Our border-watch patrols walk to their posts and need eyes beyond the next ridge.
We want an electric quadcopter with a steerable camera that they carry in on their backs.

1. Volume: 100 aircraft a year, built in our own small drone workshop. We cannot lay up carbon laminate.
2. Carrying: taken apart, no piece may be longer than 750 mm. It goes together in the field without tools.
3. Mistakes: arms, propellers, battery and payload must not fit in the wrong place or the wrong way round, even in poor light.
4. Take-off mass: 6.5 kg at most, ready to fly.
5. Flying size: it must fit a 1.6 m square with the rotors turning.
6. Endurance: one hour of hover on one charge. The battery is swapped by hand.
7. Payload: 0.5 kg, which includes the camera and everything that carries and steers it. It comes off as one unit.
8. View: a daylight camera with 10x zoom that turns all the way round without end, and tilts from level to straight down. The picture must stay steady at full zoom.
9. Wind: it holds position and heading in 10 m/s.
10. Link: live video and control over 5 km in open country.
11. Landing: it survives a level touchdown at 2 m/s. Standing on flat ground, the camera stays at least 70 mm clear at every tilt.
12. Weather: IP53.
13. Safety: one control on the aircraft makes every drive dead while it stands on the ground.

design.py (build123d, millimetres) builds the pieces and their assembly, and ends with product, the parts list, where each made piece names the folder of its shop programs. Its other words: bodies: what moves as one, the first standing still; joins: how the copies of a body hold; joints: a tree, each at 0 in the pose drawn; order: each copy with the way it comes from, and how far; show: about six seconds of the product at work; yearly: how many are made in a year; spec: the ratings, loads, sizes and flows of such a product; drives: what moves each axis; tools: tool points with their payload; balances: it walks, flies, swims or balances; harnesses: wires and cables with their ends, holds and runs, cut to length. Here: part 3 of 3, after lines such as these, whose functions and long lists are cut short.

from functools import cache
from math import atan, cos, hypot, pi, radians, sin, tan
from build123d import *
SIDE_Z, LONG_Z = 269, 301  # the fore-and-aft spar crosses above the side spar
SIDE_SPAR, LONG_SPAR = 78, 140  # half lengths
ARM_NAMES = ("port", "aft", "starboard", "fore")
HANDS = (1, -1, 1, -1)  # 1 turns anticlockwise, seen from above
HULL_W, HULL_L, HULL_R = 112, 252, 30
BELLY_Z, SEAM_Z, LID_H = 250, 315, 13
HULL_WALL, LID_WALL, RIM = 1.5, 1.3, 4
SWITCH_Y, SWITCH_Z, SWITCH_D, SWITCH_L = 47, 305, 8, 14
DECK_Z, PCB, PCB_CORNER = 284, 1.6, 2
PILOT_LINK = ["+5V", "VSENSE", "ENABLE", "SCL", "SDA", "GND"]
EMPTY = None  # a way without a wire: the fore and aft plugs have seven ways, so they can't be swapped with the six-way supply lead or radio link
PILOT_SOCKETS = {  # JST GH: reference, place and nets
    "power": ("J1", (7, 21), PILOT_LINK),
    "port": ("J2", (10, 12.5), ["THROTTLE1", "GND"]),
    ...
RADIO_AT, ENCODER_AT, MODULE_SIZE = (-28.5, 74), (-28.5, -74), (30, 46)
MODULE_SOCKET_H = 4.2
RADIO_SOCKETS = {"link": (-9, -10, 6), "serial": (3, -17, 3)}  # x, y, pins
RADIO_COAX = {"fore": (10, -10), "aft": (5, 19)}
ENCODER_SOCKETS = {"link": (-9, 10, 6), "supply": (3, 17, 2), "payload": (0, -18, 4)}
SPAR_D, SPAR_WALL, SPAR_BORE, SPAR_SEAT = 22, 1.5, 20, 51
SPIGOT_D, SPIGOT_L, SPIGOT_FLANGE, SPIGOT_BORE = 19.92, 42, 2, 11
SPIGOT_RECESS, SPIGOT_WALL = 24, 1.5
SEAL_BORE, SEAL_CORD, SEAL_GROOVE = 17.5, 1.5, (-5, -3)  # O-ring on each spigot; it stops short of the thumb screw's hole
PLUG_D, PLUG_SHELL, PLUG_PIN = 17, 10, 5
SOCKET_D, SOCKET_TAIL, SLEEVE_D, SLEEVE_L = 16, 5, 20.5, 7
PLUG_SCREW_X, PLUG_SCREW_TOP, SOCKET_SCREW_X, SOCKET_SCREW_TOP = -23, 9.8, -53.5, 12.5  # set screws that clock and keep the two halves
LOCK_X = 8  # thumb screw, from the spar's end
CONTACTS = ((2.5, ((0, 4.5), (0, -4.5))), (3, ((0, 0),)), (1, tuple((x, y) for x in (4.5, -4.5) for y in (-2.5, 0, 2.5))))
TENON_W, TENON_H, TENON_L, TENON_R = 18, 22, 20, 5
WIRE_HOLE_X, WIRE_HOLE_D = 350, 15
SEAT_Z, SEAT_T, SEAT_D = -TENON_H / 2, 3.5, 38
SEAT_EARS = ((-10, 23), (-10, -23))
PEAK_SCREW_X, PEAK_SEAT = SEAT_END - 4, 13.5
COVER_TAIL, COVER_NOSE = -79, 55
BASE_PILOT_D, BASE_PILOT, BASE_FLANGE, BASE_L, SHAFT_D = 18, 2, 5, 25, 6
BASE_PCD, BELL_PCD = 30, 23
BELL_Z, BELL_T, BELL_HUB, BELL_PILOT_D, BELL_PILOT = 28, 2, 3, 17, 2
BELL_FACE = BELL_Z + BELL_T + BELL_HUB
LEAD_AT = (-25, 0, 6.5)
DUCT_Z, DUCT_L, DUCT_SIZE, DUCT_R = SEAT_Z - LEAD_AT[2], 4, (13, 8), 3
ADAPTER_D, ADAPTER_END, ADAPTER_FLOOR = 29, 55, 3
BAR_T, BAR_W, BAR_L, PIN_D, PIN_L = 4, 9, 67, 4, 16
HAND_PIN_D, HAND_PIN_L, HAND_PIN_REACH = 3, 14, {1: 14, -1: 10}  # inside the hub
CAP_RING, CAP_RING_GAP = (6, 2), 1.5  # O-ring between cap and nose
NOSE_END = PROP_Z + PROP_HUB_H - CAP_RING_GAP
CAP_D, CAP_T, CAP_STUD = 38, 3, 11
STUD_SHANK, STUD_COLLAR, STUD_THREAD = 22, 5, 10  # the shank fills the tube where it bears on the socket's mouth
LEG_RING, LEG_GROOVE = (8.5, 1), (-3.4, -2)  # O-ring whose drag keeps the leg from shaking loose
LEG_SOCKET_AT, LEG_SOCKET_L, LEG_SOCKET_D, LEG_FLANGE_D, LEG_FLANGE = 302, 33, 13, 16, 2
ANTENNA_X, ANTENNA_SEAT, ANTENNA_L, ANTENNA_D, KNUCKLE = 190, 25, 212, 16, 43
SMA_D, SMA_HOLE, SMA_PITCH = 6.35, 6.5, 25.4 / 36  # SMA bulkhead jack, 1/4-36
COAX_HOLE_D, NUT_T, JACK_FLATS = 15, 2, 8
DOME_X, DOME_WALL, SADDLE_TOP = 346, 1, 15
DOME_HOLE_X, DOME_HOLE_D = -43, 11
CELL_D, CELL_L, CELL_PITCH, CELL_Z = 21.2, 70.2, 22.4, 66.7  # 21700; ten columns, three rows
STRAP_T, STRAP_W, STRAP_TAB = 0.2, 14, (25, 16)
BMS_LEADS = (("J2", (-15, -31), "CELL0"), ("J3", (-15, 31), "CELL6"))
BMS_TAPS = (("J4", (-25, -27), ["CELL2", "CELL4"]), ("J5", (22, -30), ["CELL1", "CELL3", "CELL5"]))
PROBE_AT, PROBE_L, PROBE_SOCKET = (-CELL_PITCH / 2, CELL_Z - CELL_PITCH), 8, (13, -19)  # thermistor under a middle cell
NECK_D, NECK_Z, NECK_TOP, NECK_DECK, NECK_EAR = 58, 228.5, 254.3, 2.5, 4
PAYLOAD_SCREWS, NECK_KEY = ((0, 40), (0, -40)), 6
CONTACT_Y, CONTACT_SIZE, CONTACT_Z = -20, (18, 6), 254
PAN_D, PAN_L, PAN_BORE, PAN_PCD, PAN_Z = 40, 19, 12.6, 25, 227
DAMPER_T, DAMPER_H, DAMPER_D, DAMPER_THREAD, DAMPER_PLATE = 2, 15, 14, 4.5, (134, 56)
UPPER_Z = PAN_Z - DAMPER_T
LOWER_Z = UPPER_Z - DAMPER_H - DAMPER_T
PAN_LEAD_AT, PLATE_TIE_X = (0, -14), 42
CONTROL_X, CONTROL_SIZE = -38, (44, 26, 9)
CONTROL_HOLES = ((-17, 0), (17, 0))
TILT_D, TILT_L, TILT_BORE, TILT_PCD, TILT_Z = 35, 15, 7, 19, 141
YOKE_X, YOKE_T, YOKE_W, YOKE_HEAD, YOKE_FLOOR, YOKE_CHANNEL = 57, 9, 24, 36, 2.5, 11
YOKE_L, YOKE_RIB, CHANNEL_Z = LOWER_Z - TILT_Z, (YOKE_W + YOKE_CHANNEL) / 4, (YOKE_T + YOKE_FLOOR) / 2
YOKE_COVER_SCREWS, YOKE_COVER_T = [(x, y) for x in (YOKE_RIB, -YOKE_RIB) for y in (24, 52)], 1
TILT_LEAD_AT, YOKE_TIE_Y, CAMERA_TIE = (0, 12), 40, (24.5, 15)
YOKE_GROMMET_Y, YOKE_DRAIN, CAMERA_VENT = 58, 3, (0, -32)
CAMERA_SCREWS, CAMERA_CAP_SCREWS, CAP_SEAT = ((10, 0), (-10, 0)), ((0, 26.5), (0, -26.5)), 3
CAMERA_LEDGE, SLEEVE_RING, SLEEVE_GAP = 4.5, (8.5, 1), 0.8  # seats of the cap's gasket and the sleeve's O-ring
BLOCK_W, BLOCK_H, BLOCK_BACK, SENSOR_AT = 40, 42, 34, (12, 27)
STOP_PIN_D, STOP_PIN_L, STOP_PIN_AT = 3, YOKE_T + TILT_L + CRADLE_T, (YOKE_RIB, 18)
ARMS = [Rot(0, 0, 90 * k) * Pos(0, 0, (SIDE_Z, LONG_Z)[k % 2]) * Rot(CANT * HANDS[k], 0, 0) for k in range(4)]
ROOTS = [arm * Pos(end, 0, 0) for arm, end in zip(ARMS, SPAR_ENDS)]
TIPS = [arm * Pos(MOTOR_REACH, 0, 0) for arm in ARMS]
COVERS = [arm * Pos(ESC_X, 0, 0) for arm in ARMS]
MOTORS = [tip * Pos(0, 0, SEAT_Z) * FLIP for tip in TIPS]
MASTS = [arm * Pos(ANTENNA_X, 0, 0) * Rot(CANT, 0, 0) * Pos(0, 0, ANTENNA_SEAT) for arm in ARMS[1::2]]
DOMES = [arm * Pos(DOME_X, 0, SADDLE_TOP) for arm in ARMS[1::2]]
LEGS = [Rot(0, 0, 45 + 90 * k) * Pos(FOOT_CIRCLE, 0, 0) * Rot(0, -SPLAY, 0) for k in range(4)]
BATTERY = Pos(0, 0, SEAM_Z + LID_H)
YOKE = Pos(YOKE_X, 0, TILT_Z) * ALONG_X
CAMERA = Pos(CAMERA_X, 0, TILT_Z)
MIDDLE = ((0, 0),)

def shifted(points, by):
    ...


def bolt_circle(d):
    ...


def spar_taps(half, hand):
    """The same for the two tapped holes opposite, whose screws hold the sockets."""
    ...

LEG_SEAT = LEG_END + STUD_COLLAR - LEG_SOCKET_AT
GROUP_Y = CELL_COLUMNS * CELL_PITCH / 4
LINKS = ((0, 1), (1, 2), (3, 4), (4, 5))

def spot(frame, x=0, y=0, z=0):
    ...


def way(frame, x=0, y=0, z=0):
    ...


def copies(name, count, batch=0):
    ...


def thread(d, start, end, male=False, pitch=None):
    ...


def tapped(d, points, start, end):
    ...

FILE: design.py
def spar_threads(half, hand):
    return [thread(3, spot(tap.location, z=SPAR_D / 2), spot(tap.location, z=SPAR_D / 2 - SPAR_WALL)) for tap in spar_taps(half, hand)]


def made(material, finish, *names, **more):
    return {name: {"folder": name.lower().replace(" ", "_"), "material": material, "finish": finish, **more} for name in names}


def standard(size, *names, **more):
    return {name: {"bought": size, **more} for name in names}


def unit(name, sold_as, grams, finish, material, **more):
    return {name: {"bought": sold_as, "grams": grams, "finish": finish, "material": material, **more}}


AL, AL_HARD, AL_SHEET = "aluminium 6061-T6", "aluminium 7075-T6", "aluminium 5052-H32"
BLACK, DYED, ANODISED, BEIGE, PALE, SILVER = "#1d2026 paint", "#1d2026 plastic", "#1d2026 anodised", "#d9c7ab paint", "#dedbd0 paint", "#b9babc paint"
LIFT_MOTOR = "brushless outrunner motor 6210, balanced, 170 KV, 22 V 400 W, with leads and MR30 plug"
PROPELLER = "carbon-epoxy propeller 26 x 8.5 inch, {}, balanced, hub drilled to order"
PAN_MOTOR = "hollow-shaft gimbal motor 3506 with magnetic encoder, 12 V 6 W, 0.1 N m"
TILT_MOTOR = "hollow-shaft gimbal motor 2804 with magnetic encoder, 12 V 4 W, 0.06 N m"
SLIP_RING = "capsule slip ring 12.4 mm, 6 ways, 2 A"

PIECES = {
    **made("PA12", BLACK, "Hull", "Pod", "Controller cover"),
    **made("PA12", DYED, "Antenna mount", "Dome saddle", "Battery tray", "Cell holder", "Pedestal", "Pan housing", "Spray shield", "Gimbal hood"),
    **made("PA12", PALE, "Lid", "Dome"),
    **made("PA12", BEIGE, "Battery case"),
    **made("PA12", SILVER, "Camera shell", "Camera cap"),
    **made("silicone", "black rubber", "Lead grommet", "Yoke grommet"),
    **made("rubber EPDM", "black rubber", "Foot", "Socket sleeve"),
    **made("foam", "black foam", "Hub gasket", "Cover gasket", "Connector seal", "Cell cushion", "Camera gasket"),
    **made(AL, ANODISED, "Side arm", "Mast arm", "Lens ring", "Drive bar CCW", "Drive bar CW"),
    **made(AL, ANODISED, "Side spar", threads=spar_threads(SIDE_SPAR, 1)),
    **made(AL, ANODISED, "Long spar", threads=spar_threads(LONG_SPAR, -1)),
    **made(AL, "aluminium", "Heat bridge"),
    **made(AL_SHEET, ANODISED, "Battery rail", "Fore battery rail", "Cooling plate", "Upper damper plate", "Lower damper plate", "Yoke cover", "Cradle"),
    **made(AL, ANODISED, "Arm spigot", "Mast arm spigot", threads=[thread(3, (0, -SPIGOT_D / 2, -LOCK_X), (0, -SPIGOT_BORE / 2, -LOCK_X)),
                                                                   thread(3, (0, SPIGOT_D / 2, PLUG_SCREW_X), (0, PLUG_D / 2, PLUG_SCREW_X))]),
    **made(AL, ANODISED, "Motor seat", threads=tapped(2.5, SEAT_EARS, SEAT_T, 0) + tapped(2.5, [(PEAK_SCREW_X, 0)], TENON_H, TENON_H - 7)),
    **made(AL, ANODISED, "Propeller adapter", threads=tapped(6, MIDDLE, NOSE_END, ADAPTER_END - ADAPTER_FLOOR)),
    **made(AL, ANODISED, "Leg socket", threads=tapped(6, MIDDLE, LEG_SEAT, LEG_SOCKET_L)),
    **made(AL_HARD, ANODISED, "Leg stud", threads=[thread(6, (0, 0, 2), (0, 0, STUD_THREAD), True)]),
    **made(AL_HARD, ANODISED, "Propeller cap", threads=[thread(6, (0, 0, 2), (0, 0, CAP_STUD), True)]),
    **made(AL, ANODISED, "Yoke arm", threads=tapped(2, YOKE_COVER_SCREWS, YOKE_T, YOKE_T - 5)
           + [thread(3, (x, YOKE_L, YOKE_T / 2), (x, YOKE_L - 8, YOKE_T / 2)) for x in (YOKE_RIB, -YOKE_RIB)]),
    **made("copper", "copper", "Link strap", "Bridge strap", "End strap"),
    **made("FR4", "green plastic", "Power board", "Autopilot", "Speed controller", "Battery board"),
    **standard("INSERT M3x5", "Lid insert", "Rail insert", "Payload insert", "Battery insert"),
    **standard("ISO7380 M3x8", "Lid screw", "Motor screw", "Yoke screw"),
    **standard("ISO7380 M3x6", "Rail screw", "Damper screw"),
    **standard("ISO4762 M3x40", "Camera screw"),
    **standard("ISO7380 M2.5x6", "Pod screw", "Peak screw", "Pan rotor screw", "Pan stator screw", "Tilt stator screw", "Gimbal controller screw"),
    **standard("ISO7380 M2.5x8", "Tilt rotor screw"),
    **standard("ISO10642 M3x30", "Adapter screw"),
    **standard("ISO4026 M3x4", "Plug screw"),
    **standard("ISO4026 M3x6", "Socket screw"),
    **standard("ISO4762 M2x5", "Yoke cover screw"),
    **standard("TAPPING 2.2x6.5", "Board screw", "Controller screw", "Plate screw", "Dome screw", "Battery board screw", "Hood screw"),
    **standard("TAPPING 2.2x9.5", "Camera cap screw"),
    **standard("TAPPING 2.2x13", "Autopilot screw"),
    **standard(f"ORING {SEAL_BORE}x{SEAL_CORD}", "Arm seal"),
    **standard("ORING {}x{}".format(*CAP_RING), "Cap lock ring"),
    **standard("ORING {}x{}".format(*LEG_RING), "Leg lock ring"),
    **standard("ORING {}x{}".format(*SLEEVE_RING), "Sleeve seal"),
    **standard(f"ISO2338 {PIN_D}x{PIN_L}", "Drive pin"),
    **standard(f"ISO2338 {HAND_PIN_D}x{HAND_PIN_L}", "Key pin"),
    **standard(f"ISO2338 {STOP_PIN_D}x{STOP_PIN_L}", "Tilt stop pin", material="stainless steel 303", finish="stainless steel"),
    **standard("knurled thumb screw M3 x 8, with collar and nylon locking patch, head 12 x 7.5", "Arm thumb screw", "Battery thumb screw", "Payload thumb screw",
               material="stainless steel 303", finish="stainless steel", grams=3.6, threads=[thread(3, (0, 0, 0), (0, 0, -8), True)]),
    **unit("Sealing washer", "bonded sealing washer 3.05 x 6.35 x 1.2, stainless ring with NBR rubber lip", 0.15, "stainless steel", "stainless steel 304"),
    **unit("Stator", LIFT_MOTOR, 135, "copper", AL, threads=tapped(3, bolt_circle(BASE_PCD), 0, BASE_FLANGE)),
    **unit("Motor bell", LIFT_MOTOR, 90, ANODISED, AL, threads=tapped(3, bolt_circle(BELL_PCD), BELL_FACE, BELL_Z)),
    **unit("Propeller CCW", PROPELLER.format("anticlockwise"), 68, "#26272b plastic", "carbon fibre"),
    **unit("Propeller CW", PROPELLER.format("clockwise"), 68, "#26272b plastic", "carbon fibre"),
    **unit("Leg", "pull-wound glass-epoxy tube 10 x 7 x 310, black", 24, DYED, "fibreglass"),
    **unit("Arm socket", "polarised blind-mate connector socket 16 mm, 2 x 20 A, 6 signal, 1 coaxial, with leads", 5, "black plastic", "PBT-GF30 V0"),
    **unit("Arm plug", "polarised blind-mate connector plug 17 mm, shrouded, 2 x 20 A, 6 signal, 1 coaxial, with leads", 6, "black plastic", "PBT-GF30 V0"),
    **unit("Battery socket", "blade connector socket for boards, floating contacts, 2 x 60 A, 3 signal", 6, "black plastic", "PBT-GF30 V0"),
    **unit("Battery plug", "blade connector plug for boards, 2 x 60 A, 3 signal", 14, "black plastic", "PBT-GF30 V0"),
    **unit("Spring contacts", "spring-pin connector block, 6 ways, 2.54 pitch, 2 A, 2 mm stroke, with leads", 1.5, "black plastic", "PBT-GF30 V0"),
    **unit("Contact pads", "target pad connector block, 6 ways, 2.54 pitch, 2 A", 1, "black plastic", "PBT-GF30 V0"),
    **unit("Autopilot grommet", "silicone damping grommet 6.5 x 5.6 for a 4 mm hole, with spacer sleeve", 0.3, "blue rubber", "silicone"),
    **unit("Radio", "2.4 GHz 2 x 2 data radio module, 12 V 3 W", 12, "nickel", "FR4"),
    **unit("Video encoder", "H.264 video encoder module, 12 V 2 W", 12, "nickel", "FR4"),

    **unit("Power switch", "sealed latching push switch 8 mm, 30 V 1 A, with panel seal and leads", 3, "black plastic", "PA6", threads=[thread(SWITCH_D, (0, 0, 0), (0, 0, -8), True, 0.75)]),
    **unit("Switch nut", "thin panel nut M8x0.75, hexagon 10, 2 thick, brass", 0.6, "nickel", "brass C360", threads=[thread(SWITCH_D, (0, 0, 0), (0, 0, NUT_T), pitch=0.75)]),
    **unit("Vent", "self-adhesive membrane vent 9 mm", 0.1, "white plastic", "PET"),
    **unit("Pack vent", "self-adhesive membrane vent 19 mm for battery packs, bursts at 0.1 bar", 0.2, "white plastic", "PET"),
    **unit("Thermal pad", "self-adhesive thermal gap pad 18 x 18 x 3, 3 W/mK", 2.5, "grey rubber", "silicone"),
    **unit("Lamp lens", "panel light pipe 4 mm", 0.1, "clear", "PC"),
    **unit("Antenna jack", "SMA bulkhead jack with panel seal, to solder to 1.13 coaxial cable", 3, "brass", "brass C360", threads=[thread(SMA_D, (0, 0, -2), (0, 0, 8), True, SMA_PITCH)]),
    **unit("Jack nut", "SMA panel nut 1/4-36", 0.4, "brass", "brass C360", threads=[thread(SMA_D, (0, 0, 0), (0, 0, NUT_T), pitch=SMA_PITCH)]),
    **unit("Antenna", "2.4 GHz 5 dBi dipole antenna, SMA", 22, "black plastic", "ABS", threads=[thread(SMA_D, (0, 0, 0), (0, 0, 7), pitch=SMA_PITCH)]),
    **unit("Satellite receiver", "GNSS receiver with helical antenna and compass, both on one serial line, 5 V 0.5 W", 18, "black plastic", "ABS"),
    **unit("Cell", "lithium-ion cell 21700, 3.6 V, 5 Ah, 15 A, with insulating ring", 68, "#3f8f86 plastic", "steel"),
    **unit("Cell thermistor", "NTC thermistor probe 10k, with leads", 0.2, "black plastic", "PET"),
    **unit("Damper", "hollow silicone damping ball 14 x 15 with M3 inserts, 0.6 N/mm", 2, "black rubber", "silicone",
           threads=tapped(3, MIDDLE, 0, DAMPER_THREAD) + tapped(3, MIDDLE, DAMPER_H, DAMPER_H - DAMPER_THREAD)),
    **unit("Pan stator", PAN_MOTOR, 38, ANODISED, AL, threads=tapped(2.5, bolt_circle(PAN_PCD), 0, 5)),
    **unit("Pan rotor", PAN_MOTOR, 28, ANODISED, AL, threads=tapped(2.5, bolt_circle(PAN_PCD), PAN_L, PAN_L - 5)),
    **unit("Tilt stator", TILT_MOTOR, 24, ANODISED, AL, threads=tapped(2.5, bolt_circle(TILT_PCD), 0, 5)),
    **unit("Tilt rotor", TILT_MOTOR, 17, ANODISED, AL, threads=tapped(2.5, bolt_circle(TILT_PCD), TILT_L, TILT_L - 5)),
    **unit("Slip ring body", SLIP_RING, 4, "black plastic", "ABS"),
    **unit("Slip ring rotor", SLIP_RING, 1.5, "black plastic", "ABS"),
    **unit("Gimbal controller", "two-axis brushless gimbal controller in its case, 12 V, 2 x 1.5 A, camera outlet fused 0.5 A", 14, "black plastic", "ABS", threads=tapped(2.5, CONTROL_HOLES, 0, 5)),
    **unit("Camera block", "block camera 1280 x 720, 10 x zoom, 12 V 3 W", 120, "#101114 plastic", AL, threads=tapped(3, CAMERA_SCREWS, -BLOCK_H / 2, 6 - BLOCK_H / 2)),
    **unit("Camera sensor", "gimbal IMU sensor module, I2C, 5 V", 2, "green plastic", "FR4"),
    **unit("Window", "coated glass window 46 x 2", 8, "#0b0d12 gloss", "glass"),
}


def tube_of(k):
    return f"{('Side arm', 'Mast arm')[k % 2]}-{k // 2 + 1}"


def spigot_of(k):
    return f"{('Arm spigot', 'Mast arm spigot')[k % 2]}-{k // 2 + 1}"


def handed(name, k):
    return f"{name} {('CCW', 'CW')[k % 2]}-{k // 2 + 1}"


def bar_pins(k):
    return copies("Drive pin", 2, k) + copies("Key pin", 2, k)


def rotor_copies(k):
    singles = ("Motor bell", "Propeller adapter", "Spray shield", "Propeller cap", "Cap lock ring")
    return [*(f"{name}-{k + 1}" for name in singles), handed("Drive bar", k), handed("Propeller", k), *bar_pins(k), *copies("Adapter screw", 4, k)]


def corner_joins(k):
    """The joins of one arm with its rotor, and of the leg beside it."""
    n, spar_name = k + 1, ("Side spar-1", "Long spar-1")[k % 2]
    pairs = (("Arm socket", "Socket sleeve", "glue"), ("Spray shield", "Propeller adapter", "glue"), ("Thermal pad", "Cooling plate", "glue"), ("Lamp lens", "Cooling plate", "glue"),
             ("Leg stud", "Leg", "glue"), ("Foot", "Leg", "press"), ("Lead grommet", "Controller cover", "press"))
    return [*([f"{a}-{n}", f"{b}-{n}", how] for a, b, how in pairs),
            *([piece, tube_of(k), "glue"] for piece in (spigot_of(k), f"Motor seat-{n}", f"Controller cover-{n}")),
            *([pin, handed("Drive bar", k), "press"] for pin in bar_pins(k)),  # with retaining compound
            [f"Socket sleeve-{n}", spar_name, "press"], [f"Leg socket-{n}", "Hull-1", "glue"]]


MODULE_PADS = copies("Thermal pad", 2, 2)
STRAP_GROUPS = {**{f"Link strap-{i + 1}": pair for i, pair in enumerate(LINKS)}, "Bridge strap-1": (2, 3), "End strap-1": (0,), "End strap-2": (5,)}
JOINS = [  # every machine screw also goes in with medium threadlocker
    *(join for k in range(4) for join in corner_joins(k)),
    *([f"{a}-{n}", f"{b}-{n}", "glue"] for n in (1, 2) for a, b in (("Antenna mount", "Mast arm"), ("Dome saddle", "Mast arm"), ("Satellite receiver", "Dome saddle"))),
    *([f"{name}-1", "Hull-1", "glue"] for name in ("Side spar", "Long spar", "Vent", "Spring contacts")),
    *([f"{a}-1", f"{b}-1", "glue"] for a, b in (("Connector seal", "Lid"), ("Battery case", "Battery tray"), ("Cell cushion", "Battery case"), ("Contact pads", "Pan housing"),
                                               ("Slip ring body", "Pan housing"), ("Slip ring rotor", "Upper damper plate"), ("Lens ring", "Camera shell"),
                                               ("Window", "Lens ring"), ("Camera sensor", "Camera block"), ("Battery socket", "Battery tray"))),
    *([bridge, other, "glue"] for bridge, gap_pad in zip(copies("Heat bridge", 2), MODULE_PADS) for other in ("Long spar-1", gap_pad)),  # heat-conducting epoxy on the spar
    *([vent, "Battery tray-1", "glue"] for vent in copies("Pack vent", 2)),
    ["Vent-2", "Camera shell-1", "glue"], ["Yoke grommet-1", "Yoke arm-1", "glue"], ["Tilt stop pin-1", "Yoke arm-1", "press"],
    *([insert, f"{host}-1", "press"] for name, count, host in (("Lid", 8, "Hull"), ("Payload", 2, "Hull"), ("Rail", 4, "Lid"), ("Battery", 2, "Battery tray"))
      for insert in copies(f"{name} insert", count)),  # knurled, and melted in
    *([holder, "Battery tray-1", "glue"] for holder in copies("Cell holder", 2)),
    *([cell, holder, "glue"] for cell in copies("Cell", 30) for holder in copies("Cell holder", 2)),
    ["Cell thermistor-1", "Cell-5", "glue"],
    *([bus, cell, "weld"] for bus, groups in STRAP_GROUPS.items() for g in groups for cell in copies("Cell", 5, g)),
    ["Battery plug-1", "Power board-1", "solder"], ["Battery socket-1", "Battery board-1", "solder"],
]

UP, DOWN, PORT, STARBOARD, AFT, FORE = [0, 0, 1], [0, 0, -1], [1, 0, 0], [-1, 0, 0], [0, 1, 0], [0, -1, 0]


def put(names, side=None, travel=40):
    return {"put": [names] if isinstance(names, str) else names, **({"from": side, "travel": travel} if side else {})}


def group(name, *steps):
    return {"group": name, "steps": list(steps)}


def motor_steps(k):
    n, up, down = k + 1, way(ARMS[k], z=1), way(ARMS[k], z=-1)
    return [
        group(f"drive bar {n}", put(handed("Drive bar", k)), put(bar_pins(k), down)),
        group(f"adapter {n}", put(f"Propeller adapter-{n}"), put(f"Spray shield-{n}", up)),
        group(f"motor {n}", put([f"Stator-{n}", f"Motor bell-{n}"]), put(f"@adapter {n}", down), put(f"@drive bar {n}", down), put(copies("Adapter screw", 4, k), down, 50)),
    ]


def arm_steps(k):
    """The plug goes in and its leads are drawn out of the tube's holes; the controller and the antenna jack are joined to them outside, and then set in place."""
    n, m = k + 1, k // 2 + 1
    up, down, outward, inward = way(ARMS[k], z=1), way(ARMS[k], z=-1), way(ARMS[k], x=1), way(ARMS[k], x=-1)
    receiver = [put(f"Dome saddle-{m}", up), put(f"Satellite receiver-{m}", up)]
    mast = [group(f"mast {m}", put(f"Antenna jack-{m}"), put(f"Antenna mount-{m}", UP), put(f"Jack nut-{m}", UP)), put(f"@mast {m}", up),
            put(f"Dome-{m}", up, 70), put(copies("Dome screw", 2, m - 1), down)]
    return [*motor_steps(k), group(
        f"{ARM_NAMES[k]} arm", put(tube_of(k)), put(spigot_of(k), inward), put(f"Motor seat-{n}", outward), put(f"Controller cover-{n}", down), *receiver * (k % 2),
        put([f"Arm plug-{n}", f"Arm seal-{n}"], inward, 50), put(f"Plug screw-{n}", up), *mast * (k % 2),
        put(f"Lead grommet-{n}", outward, 80), put(f"@motor {n}", down), put(copies("Motor screw", 4, k), up),
        put(f"Speed controller-{n}", down), put(copies("Controller screw", 2, k), down),
        put(f"Pod-{n}", up, 70), put([*copies("Pod screw", 2, k), f"Peak screw-{n}"], up), put(f"Cover gasket-{n}", down),
        put(f"@cooling plate {n}", down), put(copies("Plate screw", 4, k), down))]


ORDER = [
    put("Hull-1"), put([*copies("Lid insert", 8), "Vent-1", "Spring contacts-1"], UP, 80), put(copies("Payload insert", 2), DOWN),
    *(put(f"Leg socket-{k + 1}", way(leg, z=-1)) for k, leg in enumerate(LEGS)),
    put("Side spar-1", PORT, 180), put("Long spar-1", AFT, 300),
    *(step for k in range(4) for step in (group(f"socket {k + 1}", put(f"Socket sleeve-{k + 1}"), put(f"Arm socket-{k + 1}", way(ARMS[k], x=1))),
                                          put(f"@socket {k + 1}", way(ARMS[k], x=1), 80), put(f"Socket screw-{k + 1}", way(ARMS[k], z=1), 50))),
    {"put": copies("Heat bridge", 2), "path": [[-10, 0, 0], [0, 0, 50]]}, put(MODULE_PADS, UP, 50),
    group("power board", put("Power board-1"), put("Battery plug-1", UP)),
    group("autopilot", put("Autopilot-1"), put(copies("Autopilot grommet", 4), UP)),
    put("@power board", UP), put("@autopilot", UP), put(["Radio-1", "Video encoder-1"], UP), put(copies("Board screw", 13) + copies("Autopilot screw", 4), UP),
    put("Power switch-1", STARBOARD), {"put": ["Switch nut-1"], "path": [[16, 0, 0], [0, 0, 40]]},
    group("lid", put("Lid-1"), put([*copies("Rail insert", 4), "Connector seal-1"], UP), put(["Battery rail-1", "Fore battery rail-1"], UP), put(copies("Rail screw", 4), UP)),
    put("Hub gasket-1", UP), put("@lid", UP), put(copies("Sealing washer", 8), UP), put(copies("Lid screw", 8), UP),

    *(step for k, leg in enumerate(LEGS) for step in (
        group(f"leg {k + 1}", put(f"Leg-{k + 1}"), put(f"Leg stud-{k + 1}", way(leg, z=1)), put(f"Leg lock ring-{k + 1}", way(leg, z=1)),
              put(f"Foot-{k + 1}", way(leg, z=-1))), put(f"@leg {k + 1}", way(leg, z=-1), 50))),
    *(group(f"cooling plate {k + 1}", put(f"Cooling plate-{k + 1}"), put(f"Thermal pad-{k + 1}", way(arm, z=1)), put(f"Lamp lens-{k + 1}", way(arm, z=-1))) for k, arm in enumerate(ARMS)),
    *(step for k, arm in enumerate(ARMS) for step in (*arm_steps(k), put(f"@{ARM_NAMES[k]} arm", way(arm, x=1), 80),
                                                      put(f"Sealing washer-{k + 9}", way(arm, z=-1), 20), put(f"Arm thumb screw-{k + 1}", way(arm, z=-1), 20))),

    group("camera", put("Camera shell-1"), put("Lens ring-1", FORE), put("Window-1", FORE), put("Sleeve seal-1", PORT), {"put": ["Vent-2"], "path": [[0, 0, 25], [0, 90, 0]]},
          group("sensor block", put("Camera block-1"), put("Camera sensor-1", UP)), put("@sensor block", AFT, 90)),
    group("yoke", put("Yoke arm-1"), put("Tilt stop pin-1", STARBOARD), put(["Tilt stator-1", "Tilt rotor-1"], STARBOARD), put(copies("Tilt stator screw", 4), PORT),
          put("Cradle-1", STARBOARD), put(copies("Tilt rotor screw", 4), STARBOARD), put("Lower damper plate-1", UP), put(copies("Yoke screw", 2), UP),
          put(["Gimbal controller-1", *copies("Damper", 4)], UP), put(copies("Gimbal controller screw", 2) + copies("Damper screw", 4, 1), DOWN),
          put("Pedestal-1", STARBOARD, 90), put("@camera", STARBOARD, 120), put(copies("Camera screw", 2), DOWN, 50),
          put("Camera gasket-1", AFT), put("Camera cap-1", AFT), put(copies("Camera cap screw", 2), AFT),
          put("Yoke grommet-1", PORT), put("Yoke cover-1", PORT), put(copies("Yoke cover screw", 4), PORT)),
    group("gimbal", put("Pan housing-1"), put(["Pan stator-1", "Pan rotor-1"], DOWN), put([*copies("Pan rotor screw", 4), "Contact pads-1"], UP),
          put("Upper damper plate-1", DOWN), put(copies("Pan stator screw", 4), DOWN), put(["Slip ring body-1", "Slip ring rotor-1"], UP),
          put("@yoke", DOWN), put(copies("Damper screw", 4), UP), put("Gimbal hood-1", AFT), put("Gimbal hood-2", FORE), put(copies("Hood screw", 4), UP)),
    put("@gimbal", DOWN, 60), *({"put": [f"Payload thumb screw-{i + 1}"], "path": [[0, 0, -30], [0, 4 * y, 0]]} for i, (_, y) in enumerate(PAYLOAD_SCREWS)),

    group("cell block", put(copies("Cell holder", 2)), put(copies("Cell", 30), PORT, 90), put("Cell thermistor-1", DOWN),
          put(["Link strap-1", "Link strap-4", "Bridge strap-1"], PORT), put(["Link strap-2", "Link strap-3", *copies("End strap", 2)], STARBOARD)),
    group("battery board", put("Battery board-1"), put("Battery socket-1", DOWN)),
    group("battery case", put("Battery case-1"), put("Cell cushion-1", DOWN, 100)),
    group("battery", put("Battery tray-1"), put("Battery insert-1", AFT), put("Battery insert-2", FORE), put(copies("Pack vent", 2), DOWN), put("@battery board", UP, 60),
          put(copies("Battery board screw", 6), UP), put("@cell block", UP), put("@battery case", UP, 100)),
    put(copies("Antenna", 2), UP),
    *(put(name, way(arm, z=-1)) for k, arm in enumerate(ARMS) for name in (handed("Propeller", k), f"Cap lock ring-{k + 1}", f"Propeller cap-{k + 1}")),
    put("@battery", UP, 60), put("Battery thumb screw-1", AFT, 20), put("Battery thumb screw-2", FORE, 20),  # last, so that no hand holds a propeller while a pack can turn it
]


# Wiring
# VBAT     6S5P pack, 21.6 V, 21 A in hover, 32 A at rated torque, 61 A for seconds, fused 40 A slow behind AWG10 silicone leads (51 A): battery board, blades, power board,
#          then for each arm a 15 A slow fuse, AWG16 silicone (21 A) through XT30s and the arm connector to the controller, and an MR30 and AWG18 silicone (16 A) to the motor
# +12V     converter on the power board, 0.42 A, outlet fused 0.75 A: video encoder, and from it the radio
# PAYLOAD  a 12 V converter of its own, 1.15 A, outlet fused 1.5 A: through spring contacts and slip ring to the gimbal's controller, which feeds its motors and the camera
# +5V      converter on the power board, 0.5 A, outlet fused 0.75 A: autopilot, and from it the two satellite receivers
# Stop     the hull's switch grounds ENABLE; open, it turns the battery's transistors off, and all rails with them. While flight current flows, the pack holds ENABLE itself

COLOURS = {"+12V": "orange", "PAYLOAD": "orange", "CAMERA": "orange", "+5V": "red", "GND": "black", **{f"ARM{k + 1}": "red" for k in range(4)}}
SIGNAL_COLOURS = ("white", "yellow", "green", "blue", "grey", "violet")
PAYLOAD_LINK = ["PAYLOAD", "GND", "VIDEO_P", "VIDEO_N", "CONTROL_TX", "CONTROL_RX"]
RADIO_LINK = ["+12V", "GND", "ETH_TX_P", "ETH_TX_N", "ETH_RX_P", "ETH_RX_N"]
SENSOR_LINK = ["IMU_5V", "IMU_GND", "IMU_SCL", "IMU_SDA"]
ARM_AMPS, PHASE_AMPS, PAYLOAD_AMPS = 8, 10.7, 1.15  # at the drives' rated torque
POWER_WIRE, SIGNAL_WIRE, GIMBAL_WIRE = "AWG16 silicone", "AWG28 PTFE", "AWG30 PTFE"
COAX = {"kind": "coax", "d": 1.13}


def wires(nets, start, end, size=SIGNAL_WIRE, amps=0.1, pins=(1, 1)):
    """One wire for each net, pin after pin; only the supply's wires carry the current."""
    return [[net, f"{start}.{pins[0] + i}", f"{end}.{pins[1] + i}", f"{size} {COLOURS.get(net, SIGNAL_COLOURS[i % 6])}", amps if net in COLOURS else 0.02]
            for i, net in enumerate(nets) if net is not EMPTY]


def phases(motor, start, end, size, amps):
    return [[f"{motor}{phase}", f"{start}.{i + 1}", f"{end}.{i + 1}", f"{size} black", amps] for i, phase in enumerate("UVW")]


def terminal(on, by, at, out, row=None, **more):
    return {"on": on, "by": by, "at": list(at), "out": out, **({"row": row} if row else {}), **more}


def stuck(by, on, at, along):
    return {"by": by, "on": on, "at": list(at), "along": along}


def pilot_socket(name):
    return {"board": "Autopilot-1", "ref": PILOT_SOCKETS[name][0], "keyed": "label"}


def module_socket(on, middle, socket):
    x, y, pins = socket
    return terminal(on, f"JST GH {pins}", (middle[0] + x, middle[1] + y, DECK_Z + PCB + MODULE_SOCKET_H), UP, PORT, keyed="label")


def encoder_socket(name):
    return module_socket("Video encoder-1", ENCODER_AT, ENCODER_SOCKETS[name])


def radio_socket(name):
    return module_socket("Radio-1", RADIO_AT, RADIO_SOCKETS[name])


def patch_lead(name, after, start, end, via, conductors, holds=None, **dress):
    return {"name": name, "after": after, "ends": {"a": start, "b": end}, "holds": holds or {}, "runs": [{"via": ["a", *via, "b"], **dress}], "wires": conductors}


def arm_contacts(name, by, k, x, side):
    power, _, signal = (at for _, at in CONTACTS)
    pins = {str(i + 1): spot(ROOTS[k], x, *at) for i, at in enumerate(power + signal)}
    return terminal(f"{name}-{k + 1}", by, spot(ROOTS[k], x), way(ARMS[k], x=side), UP, pins=pins, pitch=0.5)


def hub_loom(k):
    """From an arm's socket, out through the spar's window, to the power board, the autopilot and the radio."""
    name, s = ARM_NAMES[k], 1 if k < 2 else -1
    ends = {"socket": arm_contacts("Arm socket", "lead", k, -SPAR_SEAT - SOCKET_TAIL, -1),
            "power": {"board": "Power board-1", "ref": f"J{k + 2}", "keyed": "all four outlets are alike"}, "pilot": pilot_socket(name)}
    loom = {"name": f"Hub loom, {name}", "after": "Switch nut-1", "ends": ends,
            "wires": wires(["GND", f"ARM{k + 1}"], "socket", "power", POWER_WIRE, ARM_AMPS) + wires(PILOT_SOCKETS[name][2], "socket", "pilot", pins=(3, 1))}
    if k % 2 == 0:
        return {**loom, "holds": {"tie": {"tie": "Long spar-1", "at": [0, s * 36, 287], "along": AFT}},
                "runs": [["socket", 65, [s * 5, s * 3, 268], [0, s * 13, 270], [0, s * 23, 281], "tie"],
                         ["tie", 105, [3, s * 58, 285], [20, s * 72, 292], [34, s * 73, 308], [36, s * 64, 318], "power"],
                         ["tie", 65, [-4, s * 45, 287], [-12, s * 42, 293], [-15, s * 28, 301], [-17, s * 17, 303], "pilot"]]}
    x, y = shifted([RADIO_COAX[name]], RADIO_AT)[0]
    ends["radio"] = terminal("Radio-1", "U.FL", (x, y, DECK_Z + PCB + 1.3), UP, exit=STARBOARD if name == "aft" else FORE)
    holds = {"fork": {"at": [0, s * 73, LONG_Z], "along": AFT}}
    if name == "aft":
        to_radio = ["fork", 80, [-10, 64, 302], [-26, 68, 302], [-39, 81, 298], [-36, 92, 291], "radio"]
    else:
        holds["tape"] = stuck("tape", "Long spar-1", (-11.7, 0, LONG_Z), AFT)
        to_radio = ["fork", 85, [-10, -62, 303], [-16, -48, 306], [-14, -25, 307], "tape", 75, [-14, 25, 307], [-18, 44, 300], [-18.5, 54, 290], "radio"]
    return {**loom, "holds": holds, "cables": [{**COAX, "from": "socket", "to": "radio"}],
            "runs": [["socket", 11, "fork"], ["fork", 65, [10, s * 62, 301], [20, s * 59, 308], [26, s * 52, 319], "power"],
                     ["fork", 70, [-10, s * 61, 299], [-20, s * 50, 304], [-26, s * 35, 307], "pilot"], to_radio]}


def controller_plug(k, ref, **more):
    return {"board": f"Speed controller-{k + 1}", "ref": ref, **more}


def arm_loom(k):
    """From an arm's plug, along the tube, to the speed controller, the antenna and the satellite receiver. Twisted, so that the supply's field cancels at the compass."""
    n, m, arm, cover, outward = k + 1, k // 2, ARMS[k], COVERS[k], way(ARMS[k], x=1)
    ends = {"plug": arm_contacts("Arm plug", "lead", k, SPIGOT_RECESS - SPIGOT_L, 1),
            "supply": controller_plug(k, "J1", fitted_in_place=True), "signal": controller_plug(k, "J2", fitted_in_place=True)}
    loom = {"name": f"Arm loom, {ARM_NAMES[k]}", "after": f"Arm plug-{n}", "ends": ends,
            "holds": {"fork": {"at": spot(cover, -38, -4, -18), "along": outward}},
            "runs": [["fork", 67, spot(cover, -27, -7, -18), spot(cover, -14, 4, -18), spot(cover, -2, -8, -22), "supply"],
                     ["fork", 95, spot(cover, -25, 8, -17), spot(cover, -5, 11, -24), spot(cover, 10, 9, -15), spot(cover, 23, 7, -15), "signal"]],
            "wires": [["GND", "plug.1", "supply.1", f"{POWER_WIRE} black", ARM_AMPS], [f"ARM{n}>VBAT", "plug.2", "supply.2", f"{POWER_WIRE} red", ARM_AMPS],
                      *wires([f"THROTTLE{n}>THROTTLE", "GND"], "plug", "signal", pins=(3, 1))]}
    descent = [spot(arm, WIRE_HOLE_X - 12, z=-3), spot(arm, WIRE_HOLE_X, z=-12), "fork"]
    if k % 2 == 0:
        loom["runs"].append({"via": ["plug", 312, *descent], "cover": "twisted"})
        return loom
    dome_hole = DOME_X + DOME_HOLE_X
    ends["jack"] = terminal(f"Antenna jack-{m + 1}", "solder", spot(MASTS[m], z=-6), DOWN)  # soldered before it goes into its mount
    ends["receiver"] = terminal(f"Satellite receiver-{m + 1}", "JST GH 4", spot(DOMES[m], -16, z=4.5), way(arm, x=-1), way(arm, y=1), fitted_in_place=True)
    loom["holds"] |= {name: {"at": spot(arm, x - 14), "along": outward} for name, x in (("mast", ANTENNA_X), ("dome", dome_hole))}
    loom["runs"] += [{"via": ["plug", 55, "mast", 114, "dome", 80, *descent], "cover": "twisted"},
                     ["mast", 85, spot(arm, ANTENNA_X + 10, 6, -7), spot(arm, ANTENNA_X + 26, 6), spot(arm, ANTENNA_X + 8, 2, 7), "jack"],
                     ["dome", 50, spot(arm, dome_hole - 1, z=9), spot(arm, dome_hole + 5, z=19), "receiver"]]
    loom["wires"] += wires(PILOT_SOCKETS[ARM_NAMES[k]][2][2:], "plug", "receiver", pins=(5, 1))
    return {**loom, "cables": [{**COAX, "from": "plug", "to": "jack"}]}


def motor_leads(k):
    n, cover = k + 1, COVERS[k]
    return patch_lead(f"Motor leads, {ARM_NAMES[k]}", f"@motor {n}", terminal(f"Stator-{n}", "lead", spot(MOTORS[k], *LEAD_AT), way(ARMS[k], x=-1), way(ARMS[k], y=1)),
                      controller_plug(k, "J3"), [16, "grommet", 85, spot(cover, 35, -7, -18), spot(cover, 16, -7, -18), spot(cover, 3, 8, -21), spot(cover, -6, 5, -26)],
                      phases("", "a", "b", "AWG18 silicone", PHASE_AMPS),
                      {"grommet": {"by": f"Lead grommet-{n}", "at": spot(cover, COVER_NOSE + DUCT_L / 2, z=DUCT_Z), "along": way(ARMS[k], x=-1)}})


def pack_end(ref, **more):
    """Joined while the cell block lies beside the tray; the slack then folds under it."""
    return {"board": "Battery board-1", "ref": ref, **more}


def pack_lead(i):
    (ref, _, net), s = BMS_LEADS[i], 2 * i - 1
    loop = [spot(BATTERY, x, s * y, z) for x, y, z in ((-12, 70, 26), (10, 67, 24), (11, 49, 26), (-7, 36, 29))]
    return patch_lead(f"Pack lead, {('minus', 'plus')[i]}", "End strap-2", terminal(f"End strap-{i + 1}", "solder", spot(BATTERY, -CELL_L / 2, s * (GROUP_Y + 8), 29.5), PORT),
                      pack_end(ref, out=UP), [110, *loop], [[net, "a.1", "b.1", f"AWG10 silicone {('black', 'red')[i]}", 4 * ARM_AMPS]])


def balance_leads(i, straps):
    """From the straps on one side of the pack, down between holder and case, to the cell monitor."""
    (ref, (x, y), nets), s = BMS_TAPS[i], 2 * i - 1
    face = s * (CELL_L / 2 + STRAP_T + 0.6)
    ends = {net: terminal(bus, "solder", spot(BATTERY, face, *at), DOWN) for net, (bus, at, _) in zip(nets, straps)}
    return {"name": f"Balance leads {i + 1}", "after": "End strap-2", "ends": {**ends, "monitor": pack_end(ref)},
            "holds": {"tape": stuck("tape", f"Cell holder-{2 - i}", spot(BATTERY, face + s * 0.3, 0, 42), DOWN)},
            "runs": [*([net, tail, "tape"] for net, (_, _, tail) in zip(nets, straps)),
                     ["tape", 115, spot(BATTERY, s * 33, 2, 29), spot(BATTERY, s * 22, 20, 24), spot(BATTERY, s * 8, 6, 24), spot(BATTERY, x - 4 * s, y + 6, 28), "monitor"]],
            "wires": [[net, f"{net}.1", f"monitor.{pin + 1}", f"AWG26 silicone {SIGNAL_COLOURS[pin]}", 0.1] for pin, net in enumerate(nets)]}


def controller_socket(x, y, out, by="JST GH 6", **more):
    return terminal("Gimbal controller-1", by, (CONTROL_X + x, y, LOWER_Z + DAMPER_T + CONTROL_SIZE[2] / 2), out, [out[1], out[0], 0], keyed="label", **more)


def gimbal_motor(name, start, end):
    return phases(f"{name}_", start, end, GIMBAL_WIRE, 0.5) + wires([f"{name}_{net}" for net in ("5V", "GND", "ANGLE")], start, end, GIMBAL_WIRE, pins=(4, 4))


CHANNEL_X = YOKE_X + YOKE_FLOOR + 2
YOKE_LOOM = {
    "name": "Yoke loom", "after": "Camera screw-2",
    "ends": {"drive": controller_socket(22, 7, PORT, fitted_in_place=True), "link": controller_socket(12, 13, AFT, "JST GH 10", fitted_in_place=True),
             "motor": terminal("Tilt stator-1", "lead", spot(YOKE, *TILT_LEAD_AT), PORT, AFT, pitch=0.75),
             "camera": terminal("Camera block-1", "JST GH 6", spot(CAMERA, 8, BLOCK_BACK), AFT, UP, fitted_in_place=True),
             "sensor": terminal("Camera sensor-1", "JST GH 4", spot(CAMERA, SENSOR_AT[0], SENSOR_AT[1] + 7, BLOCK_H / 2 + 2.5), AFT, PORT, fitted_in_place=True)},
    "holds": {"plate": {"tie": "Lower damper plate-1", "at": [PLATE_TIE_X, 0, LOWER_Z + DAMPER_T + 2], "along": PORT},
              "channel": {"tie": "Yoke arm-1", "at": [CHANNEL_X, 0, TILT_Z + YOKE_TIE_Y], "along": DOWN},
              "block": {"tie": "Camera shell-1", "at": spot(CAMERA, CAMERA_TIE[0] - 1.5, CAMERA_TIE[1]), "along": AFT}},
    "runs": [*({"via": via, "cover": "braid"} for via in (["drive", 57, "plate"], ["link", 80, [-18, 24, 215], [10, 15, 215], "plate"],
                                                          ["plate", 53, [56, 0, 213], [62, 0, 206], spot(YOKE, 0, YOKE_GROMMET_Y - DUCT_L / 2, CHANNEL_Z), "channel"])),
             {"via": ["channel", 32, [63, -1, TILT_Z + 19], "motor"], "cover": "sleeve"},
             ["block", 110, [11, 9, TILT_Z], [20, 0, TILT_Z], [45, 0, TILT_Z], [60, 0, TILT_Z + 1], [63, 3.5, TILT_Z + 14], "channel"],
             ["block", 40, spot(CAMERA, 17, 42), "camera"], ["block", 50, spot(CAMERA, 21, 39, 8), spot(CAMERA, 15, 42, 19), "sensor"]],
    "wires": gimbal_motor("TILT", "drive", "motor") + wires(["CAMERA", *PAYLOAD_LINK[1:]], "link", "camera", GIMBAL_WIRE, 0.25) + wires(SENSOR_LINK, "link", "sensor", GIMBAL_WIRE, pins=(7, 1)),
}

PAYLOAD_LOOM = {
    "name": "Payload lead", "after": "Switch nut-1",
    "ends": {"contacts": terminal("Spring contacts-1", "lead", (0, CONTACT_Y, CONTACT_Z + 7), UP, PORT), "encoder": encoder_socket("payload"), "power": {"board": "Power board-1", "ref": "J8", "keyed": "label"}},
    "holds": {"tape": stuck("tape", "Hull-1", (-8, -57, BELLY_Z + HULL_WALL + 1.3), FORE)},
    "runs": [{"via": via, "cover": "twisted"} for via in (
        ["contacts", 52, [-3, -28, 267], [-8, -44, 261], "tape", 95, [-17, -80, 266], [-28, -98, 279], [-28.5, -102, 294], [-28.5, -97, 301], "encoder"],
        ["contacts", 105, [12, -24, 274], [36, -24, 280.5], [48, -22, 286], [47, -20, 301], "power"])],
    "wires": wires(PAYLOAD_LINK[:2], "contacts", "power", "AWG26 PTFE", PAYLOAD_AMPS) + wires(PAYLOAD_LINK[2:], "contacts", "encoder", "AWG26 PTFE", pins=(3, 1)),
}

HARNESSES = [
    *(harness(k) for k in range(4) for harness in (hub_loom, arm_loom, motor_leads)),
    patch_lead("Autopilot supply", "Switch nut-1", {"board": "Power board-1", "ref": "J6", "keyed": "label"}, pilot_socket("power"), [55, [28, 29, 310], "tape", 36, [-17, 21, 310]],
               wires(PILOT_LINK, "a", "b", amps=0.5), {"tape": stuck("tape", "Long spar-1", (0, 22, LONG_Z + SPAR_D / 2 + 1.2), STARBOARD)}),
    patch_lead("Encoder supply", "Switch nut-1", {"board": "Power board-1", "ref": "J7", "keyed": "label"}, encoder_socket("supply"), [55, [28, -30, 310], "tape", 60, [-22, -42, 313]],
               wires(["+12V", "GND"], "a", "b", "AWG26 PTFE", 0.42), {"tape": stuck("tape", "Long spar-1", (0, -27, LONG_Z + SPAR_D / 2 + 1), STARBOARD)}),
    patch_lead("Radio link", "Switch nut-1", encoder_socket("link"), radio_socket("link"), [75, [-44, -54, 301], "tape", 75, [-49, 42, 294], [-41, 57, 299]],
               wires(RADIO_LINK, "a", "b", amps=0.25), {"tape": stuck("tape", "Hull-1", (HULL_WALL - HULL_W / 2 + 1.3, 0, 299), AFT)}, cover="twisted"),
    patch_lead("Telemetry lead", "Switch nut-1", pilot_socket("radio"), radio_socket("serial"), [30, [-27, 46, 300]], wires(PILOT_SOCKETS["radio"][2], "a", "b")),
    patch_lead("Switch lead", "Switch nut-1", terminal("Power switch-1", "lead", (SWITCH_L - HULL_W / 2, SWITCH_Y, SWITCH_Z), PORT, UP), pilot_socket("switch"),
               [35, [-36, 42, 306], [-38, 31, 304]], wires(PILOT_SOCKETS["switch"][2], "a", "b")),
    PAYLOAD_LOOM,
    pack_lead(0), pack_lead(1),
    patch_lead("Thermistor lead", "End strap-2", terminal("Cell thermistor-1", "lead", spot(BATTERY, 0, PROBE_AT[0], PROBE_AT[1] - CELL_D / 2 - 1.1), PORT, AFT),
               pack_end("J6"), [100, *(spot(BATTERY, *at) for at in ((20, -14, 30), (28, -38, 25), (10, -40, 21), (4, -26, 26)))], wires(["TS1", "CELL0"], "a", "b")),
    balance_leads(0, (("Link strap-2", (-6, 66), 25), ("Link strap-3", (6, 66), 25))),
    balance_leads(1, (("Link strap-1", (-6, 66), 25), ("Bridge strap-1", (0, 85), 43), ("Link strap-4", (6, 66), 25))),
    patch_lead("Slip ring, hull side", "Slip ring body-1", terminal("Contact pads-1", "solder", (0, CONTACT_Y + CONTACT_SIZE[1] / 2, CONTACT_Z - 2), AFT, PORT),
               terminal("Slip ring body-1", "lead", (0, 0, PAN_Z + PAN_L + NECK_DECK - 1), UP, PORT), [19], wires(PAYLOAD_LINK, "a", "b", amps=PAYLOAD_AMPS)),
    patch_lead("Slip ring, yoke side", "Slip ring body-1", terminal("Slip ring rotor-1", "lead", (0, 0, UPPER_Z), DOWN, AFT), controller_socket(22, -5.5, PORT, "JST PH 6", fitted_in_place=True),
               [70, [12, -1, 219], [27, -8, 217], [18, -18, 215], [4, -7, 214.5]], wires(PAYLOAD_LINK, "a", "b", amps=PAYLOAD_AMPS), cover="braid"),
    patch_lead("Pan motor lead", "Slip ring body-1", terminal("Pan stator-1", "lead", (*PAN_LEAD_AT, PAN_Z), DOWN, PORT), controller_socket(14, -13, FORE),
               [75, [-12, -17, 221.5], [-34, -17, 221.5], [-42, -23, 218], [-32, -27, 214.5]], gimbal_motor("PAN", "a", "b"), cover="braid"),
    YOKE_LOOM,
]
ROTOR_JOINTS = [f"{name} rotor" for name in ARM_NAMES]


def flying(seconds, start, **gimbal):
    return {"move": {**{joint: hand * 720 * (start + seconds) for joint, hand in zip(ROTOR_JOINTS, HANDS)}, **gimbal}, "seconds": seconds, "steady": True}


product = {
    "name": "Surveillance quadcopter with camera gimbal",
    "yearly": 100,
    "pieces": PIECES,
    "bodies": {
        "airframe": [],
        **{joint: rotor_copies(k) for k, joint in enumerate(ROTOR_JOINTS)},
        "yoke": ["Pan stator-1", "Slip ring rotor-1", "Upper damper plate-1", "Lower damper plate-1", "Gimbal controller-1", "Yoke arm-1", "Yoke cover-1", "Tilt stator-1", "Tilt stop pin-1",
                 *copies("Pan stator screw", 4), *copies("Damper", 4), *copies("Damper screw", 8), *copies("Gimbal controller screw", 2), *copies("Yoke screw", 2),
                 *copies("Yoke cover screw", 4), *copies("Tilt stator screw", 4), "Yoke grommet-1", *copies("Gimbal hood", 2), *copies("Hood screw", 4)],
        "camera": ["Tilt rotor-1", "Cradle-1", "Pedestal-1", "Camera shell-1", "Camera cap-1", "Camera block-1", "Camera sensor-1", "Lens ring-1", "Window-1",
                   "Camera gasket-1", "Sleeve seal-1", "Vent-2", *copies("Tilt rotor screw", 4), *copies("Camera screw", 2), *copies("Camera cap screw", 2)],
    },
    "joins": JOINS,
    "joints": [
        *({"name": joint, "type": "hinge", "on": "airframe", "moves": joint, "at": spot(motor, z=BASE_L / 2), "axis": way(motor, z=-1)} for joint, motor in zip(ROTOR_JOINTS, MOTORS)),
        {"name": "pan", "type": "hinge", "on": "airframe", "moves": "yoke", "at": [0, 0, PAN_Z + PAN_L / 2], "axis": UP},
        {"name": "tilt", "type": "hinge", "on": "yoke", "moves": "camera", "at": [YOKE_X - TILT_L / 2, 0, TILT_Z], "axis": PORT, "range": [-20, 100]},
    ],
    "drives": [  # 170 rpm/V is 0.056 N m/A. Hover takes 0.46 N m at 1960 rpm; at 2800 rpm, the controllers' limit, 0.93 N m lifts twice the weight
        *({"joint": joint, "by": [f"Stator-{k + 1}", f"Motor bell-{k + 1}"], "rated": 0.6, "peak": 1.0, "speed": 16800} for k, joint in enumerate(ROTOR_JOINTS)),
        {"joint": "pan", "by": ["Pan rotor-1", "Pan stator-1"], "rated": 0.1, "peak": 0.15, "speed": 90},
        {"joint": "tilt", "by": ["Tilt stator-1", "Tilt rotor-1"], "rated": 0.06, "peak": 0.1, "speed": 90},
    ],
    "tools": [{"on": "Pan housing-1", "at": [0, 0, BELLY_Z], "payload_kg": 0.5}],  # the rated payload includes the gimbal and camera that are drawn
    "balances": True,
    "harnesses": HARNESSES,
    "order": ORDER,
    "show": [flying(1, 0, tilt=30), flying(1.5, 1, pan=-70), flying(2, 2.5, pan=90, tilt=90), flying(1.5, 4.5, pan=0, tilt=0)],
    "spec": {"grams": 5800, "volts": 21.6, "watts": 460, "ip": 53, "run_hours": 1,
             "loads": [{"on": f"Motor seat-{k + 1}", "newtons": 30, "way": way(tip, z=1), "at": spot(tip, z=SEAT_Z)} for k, tip in enumerate(TIPS)]},  # full thrust
}
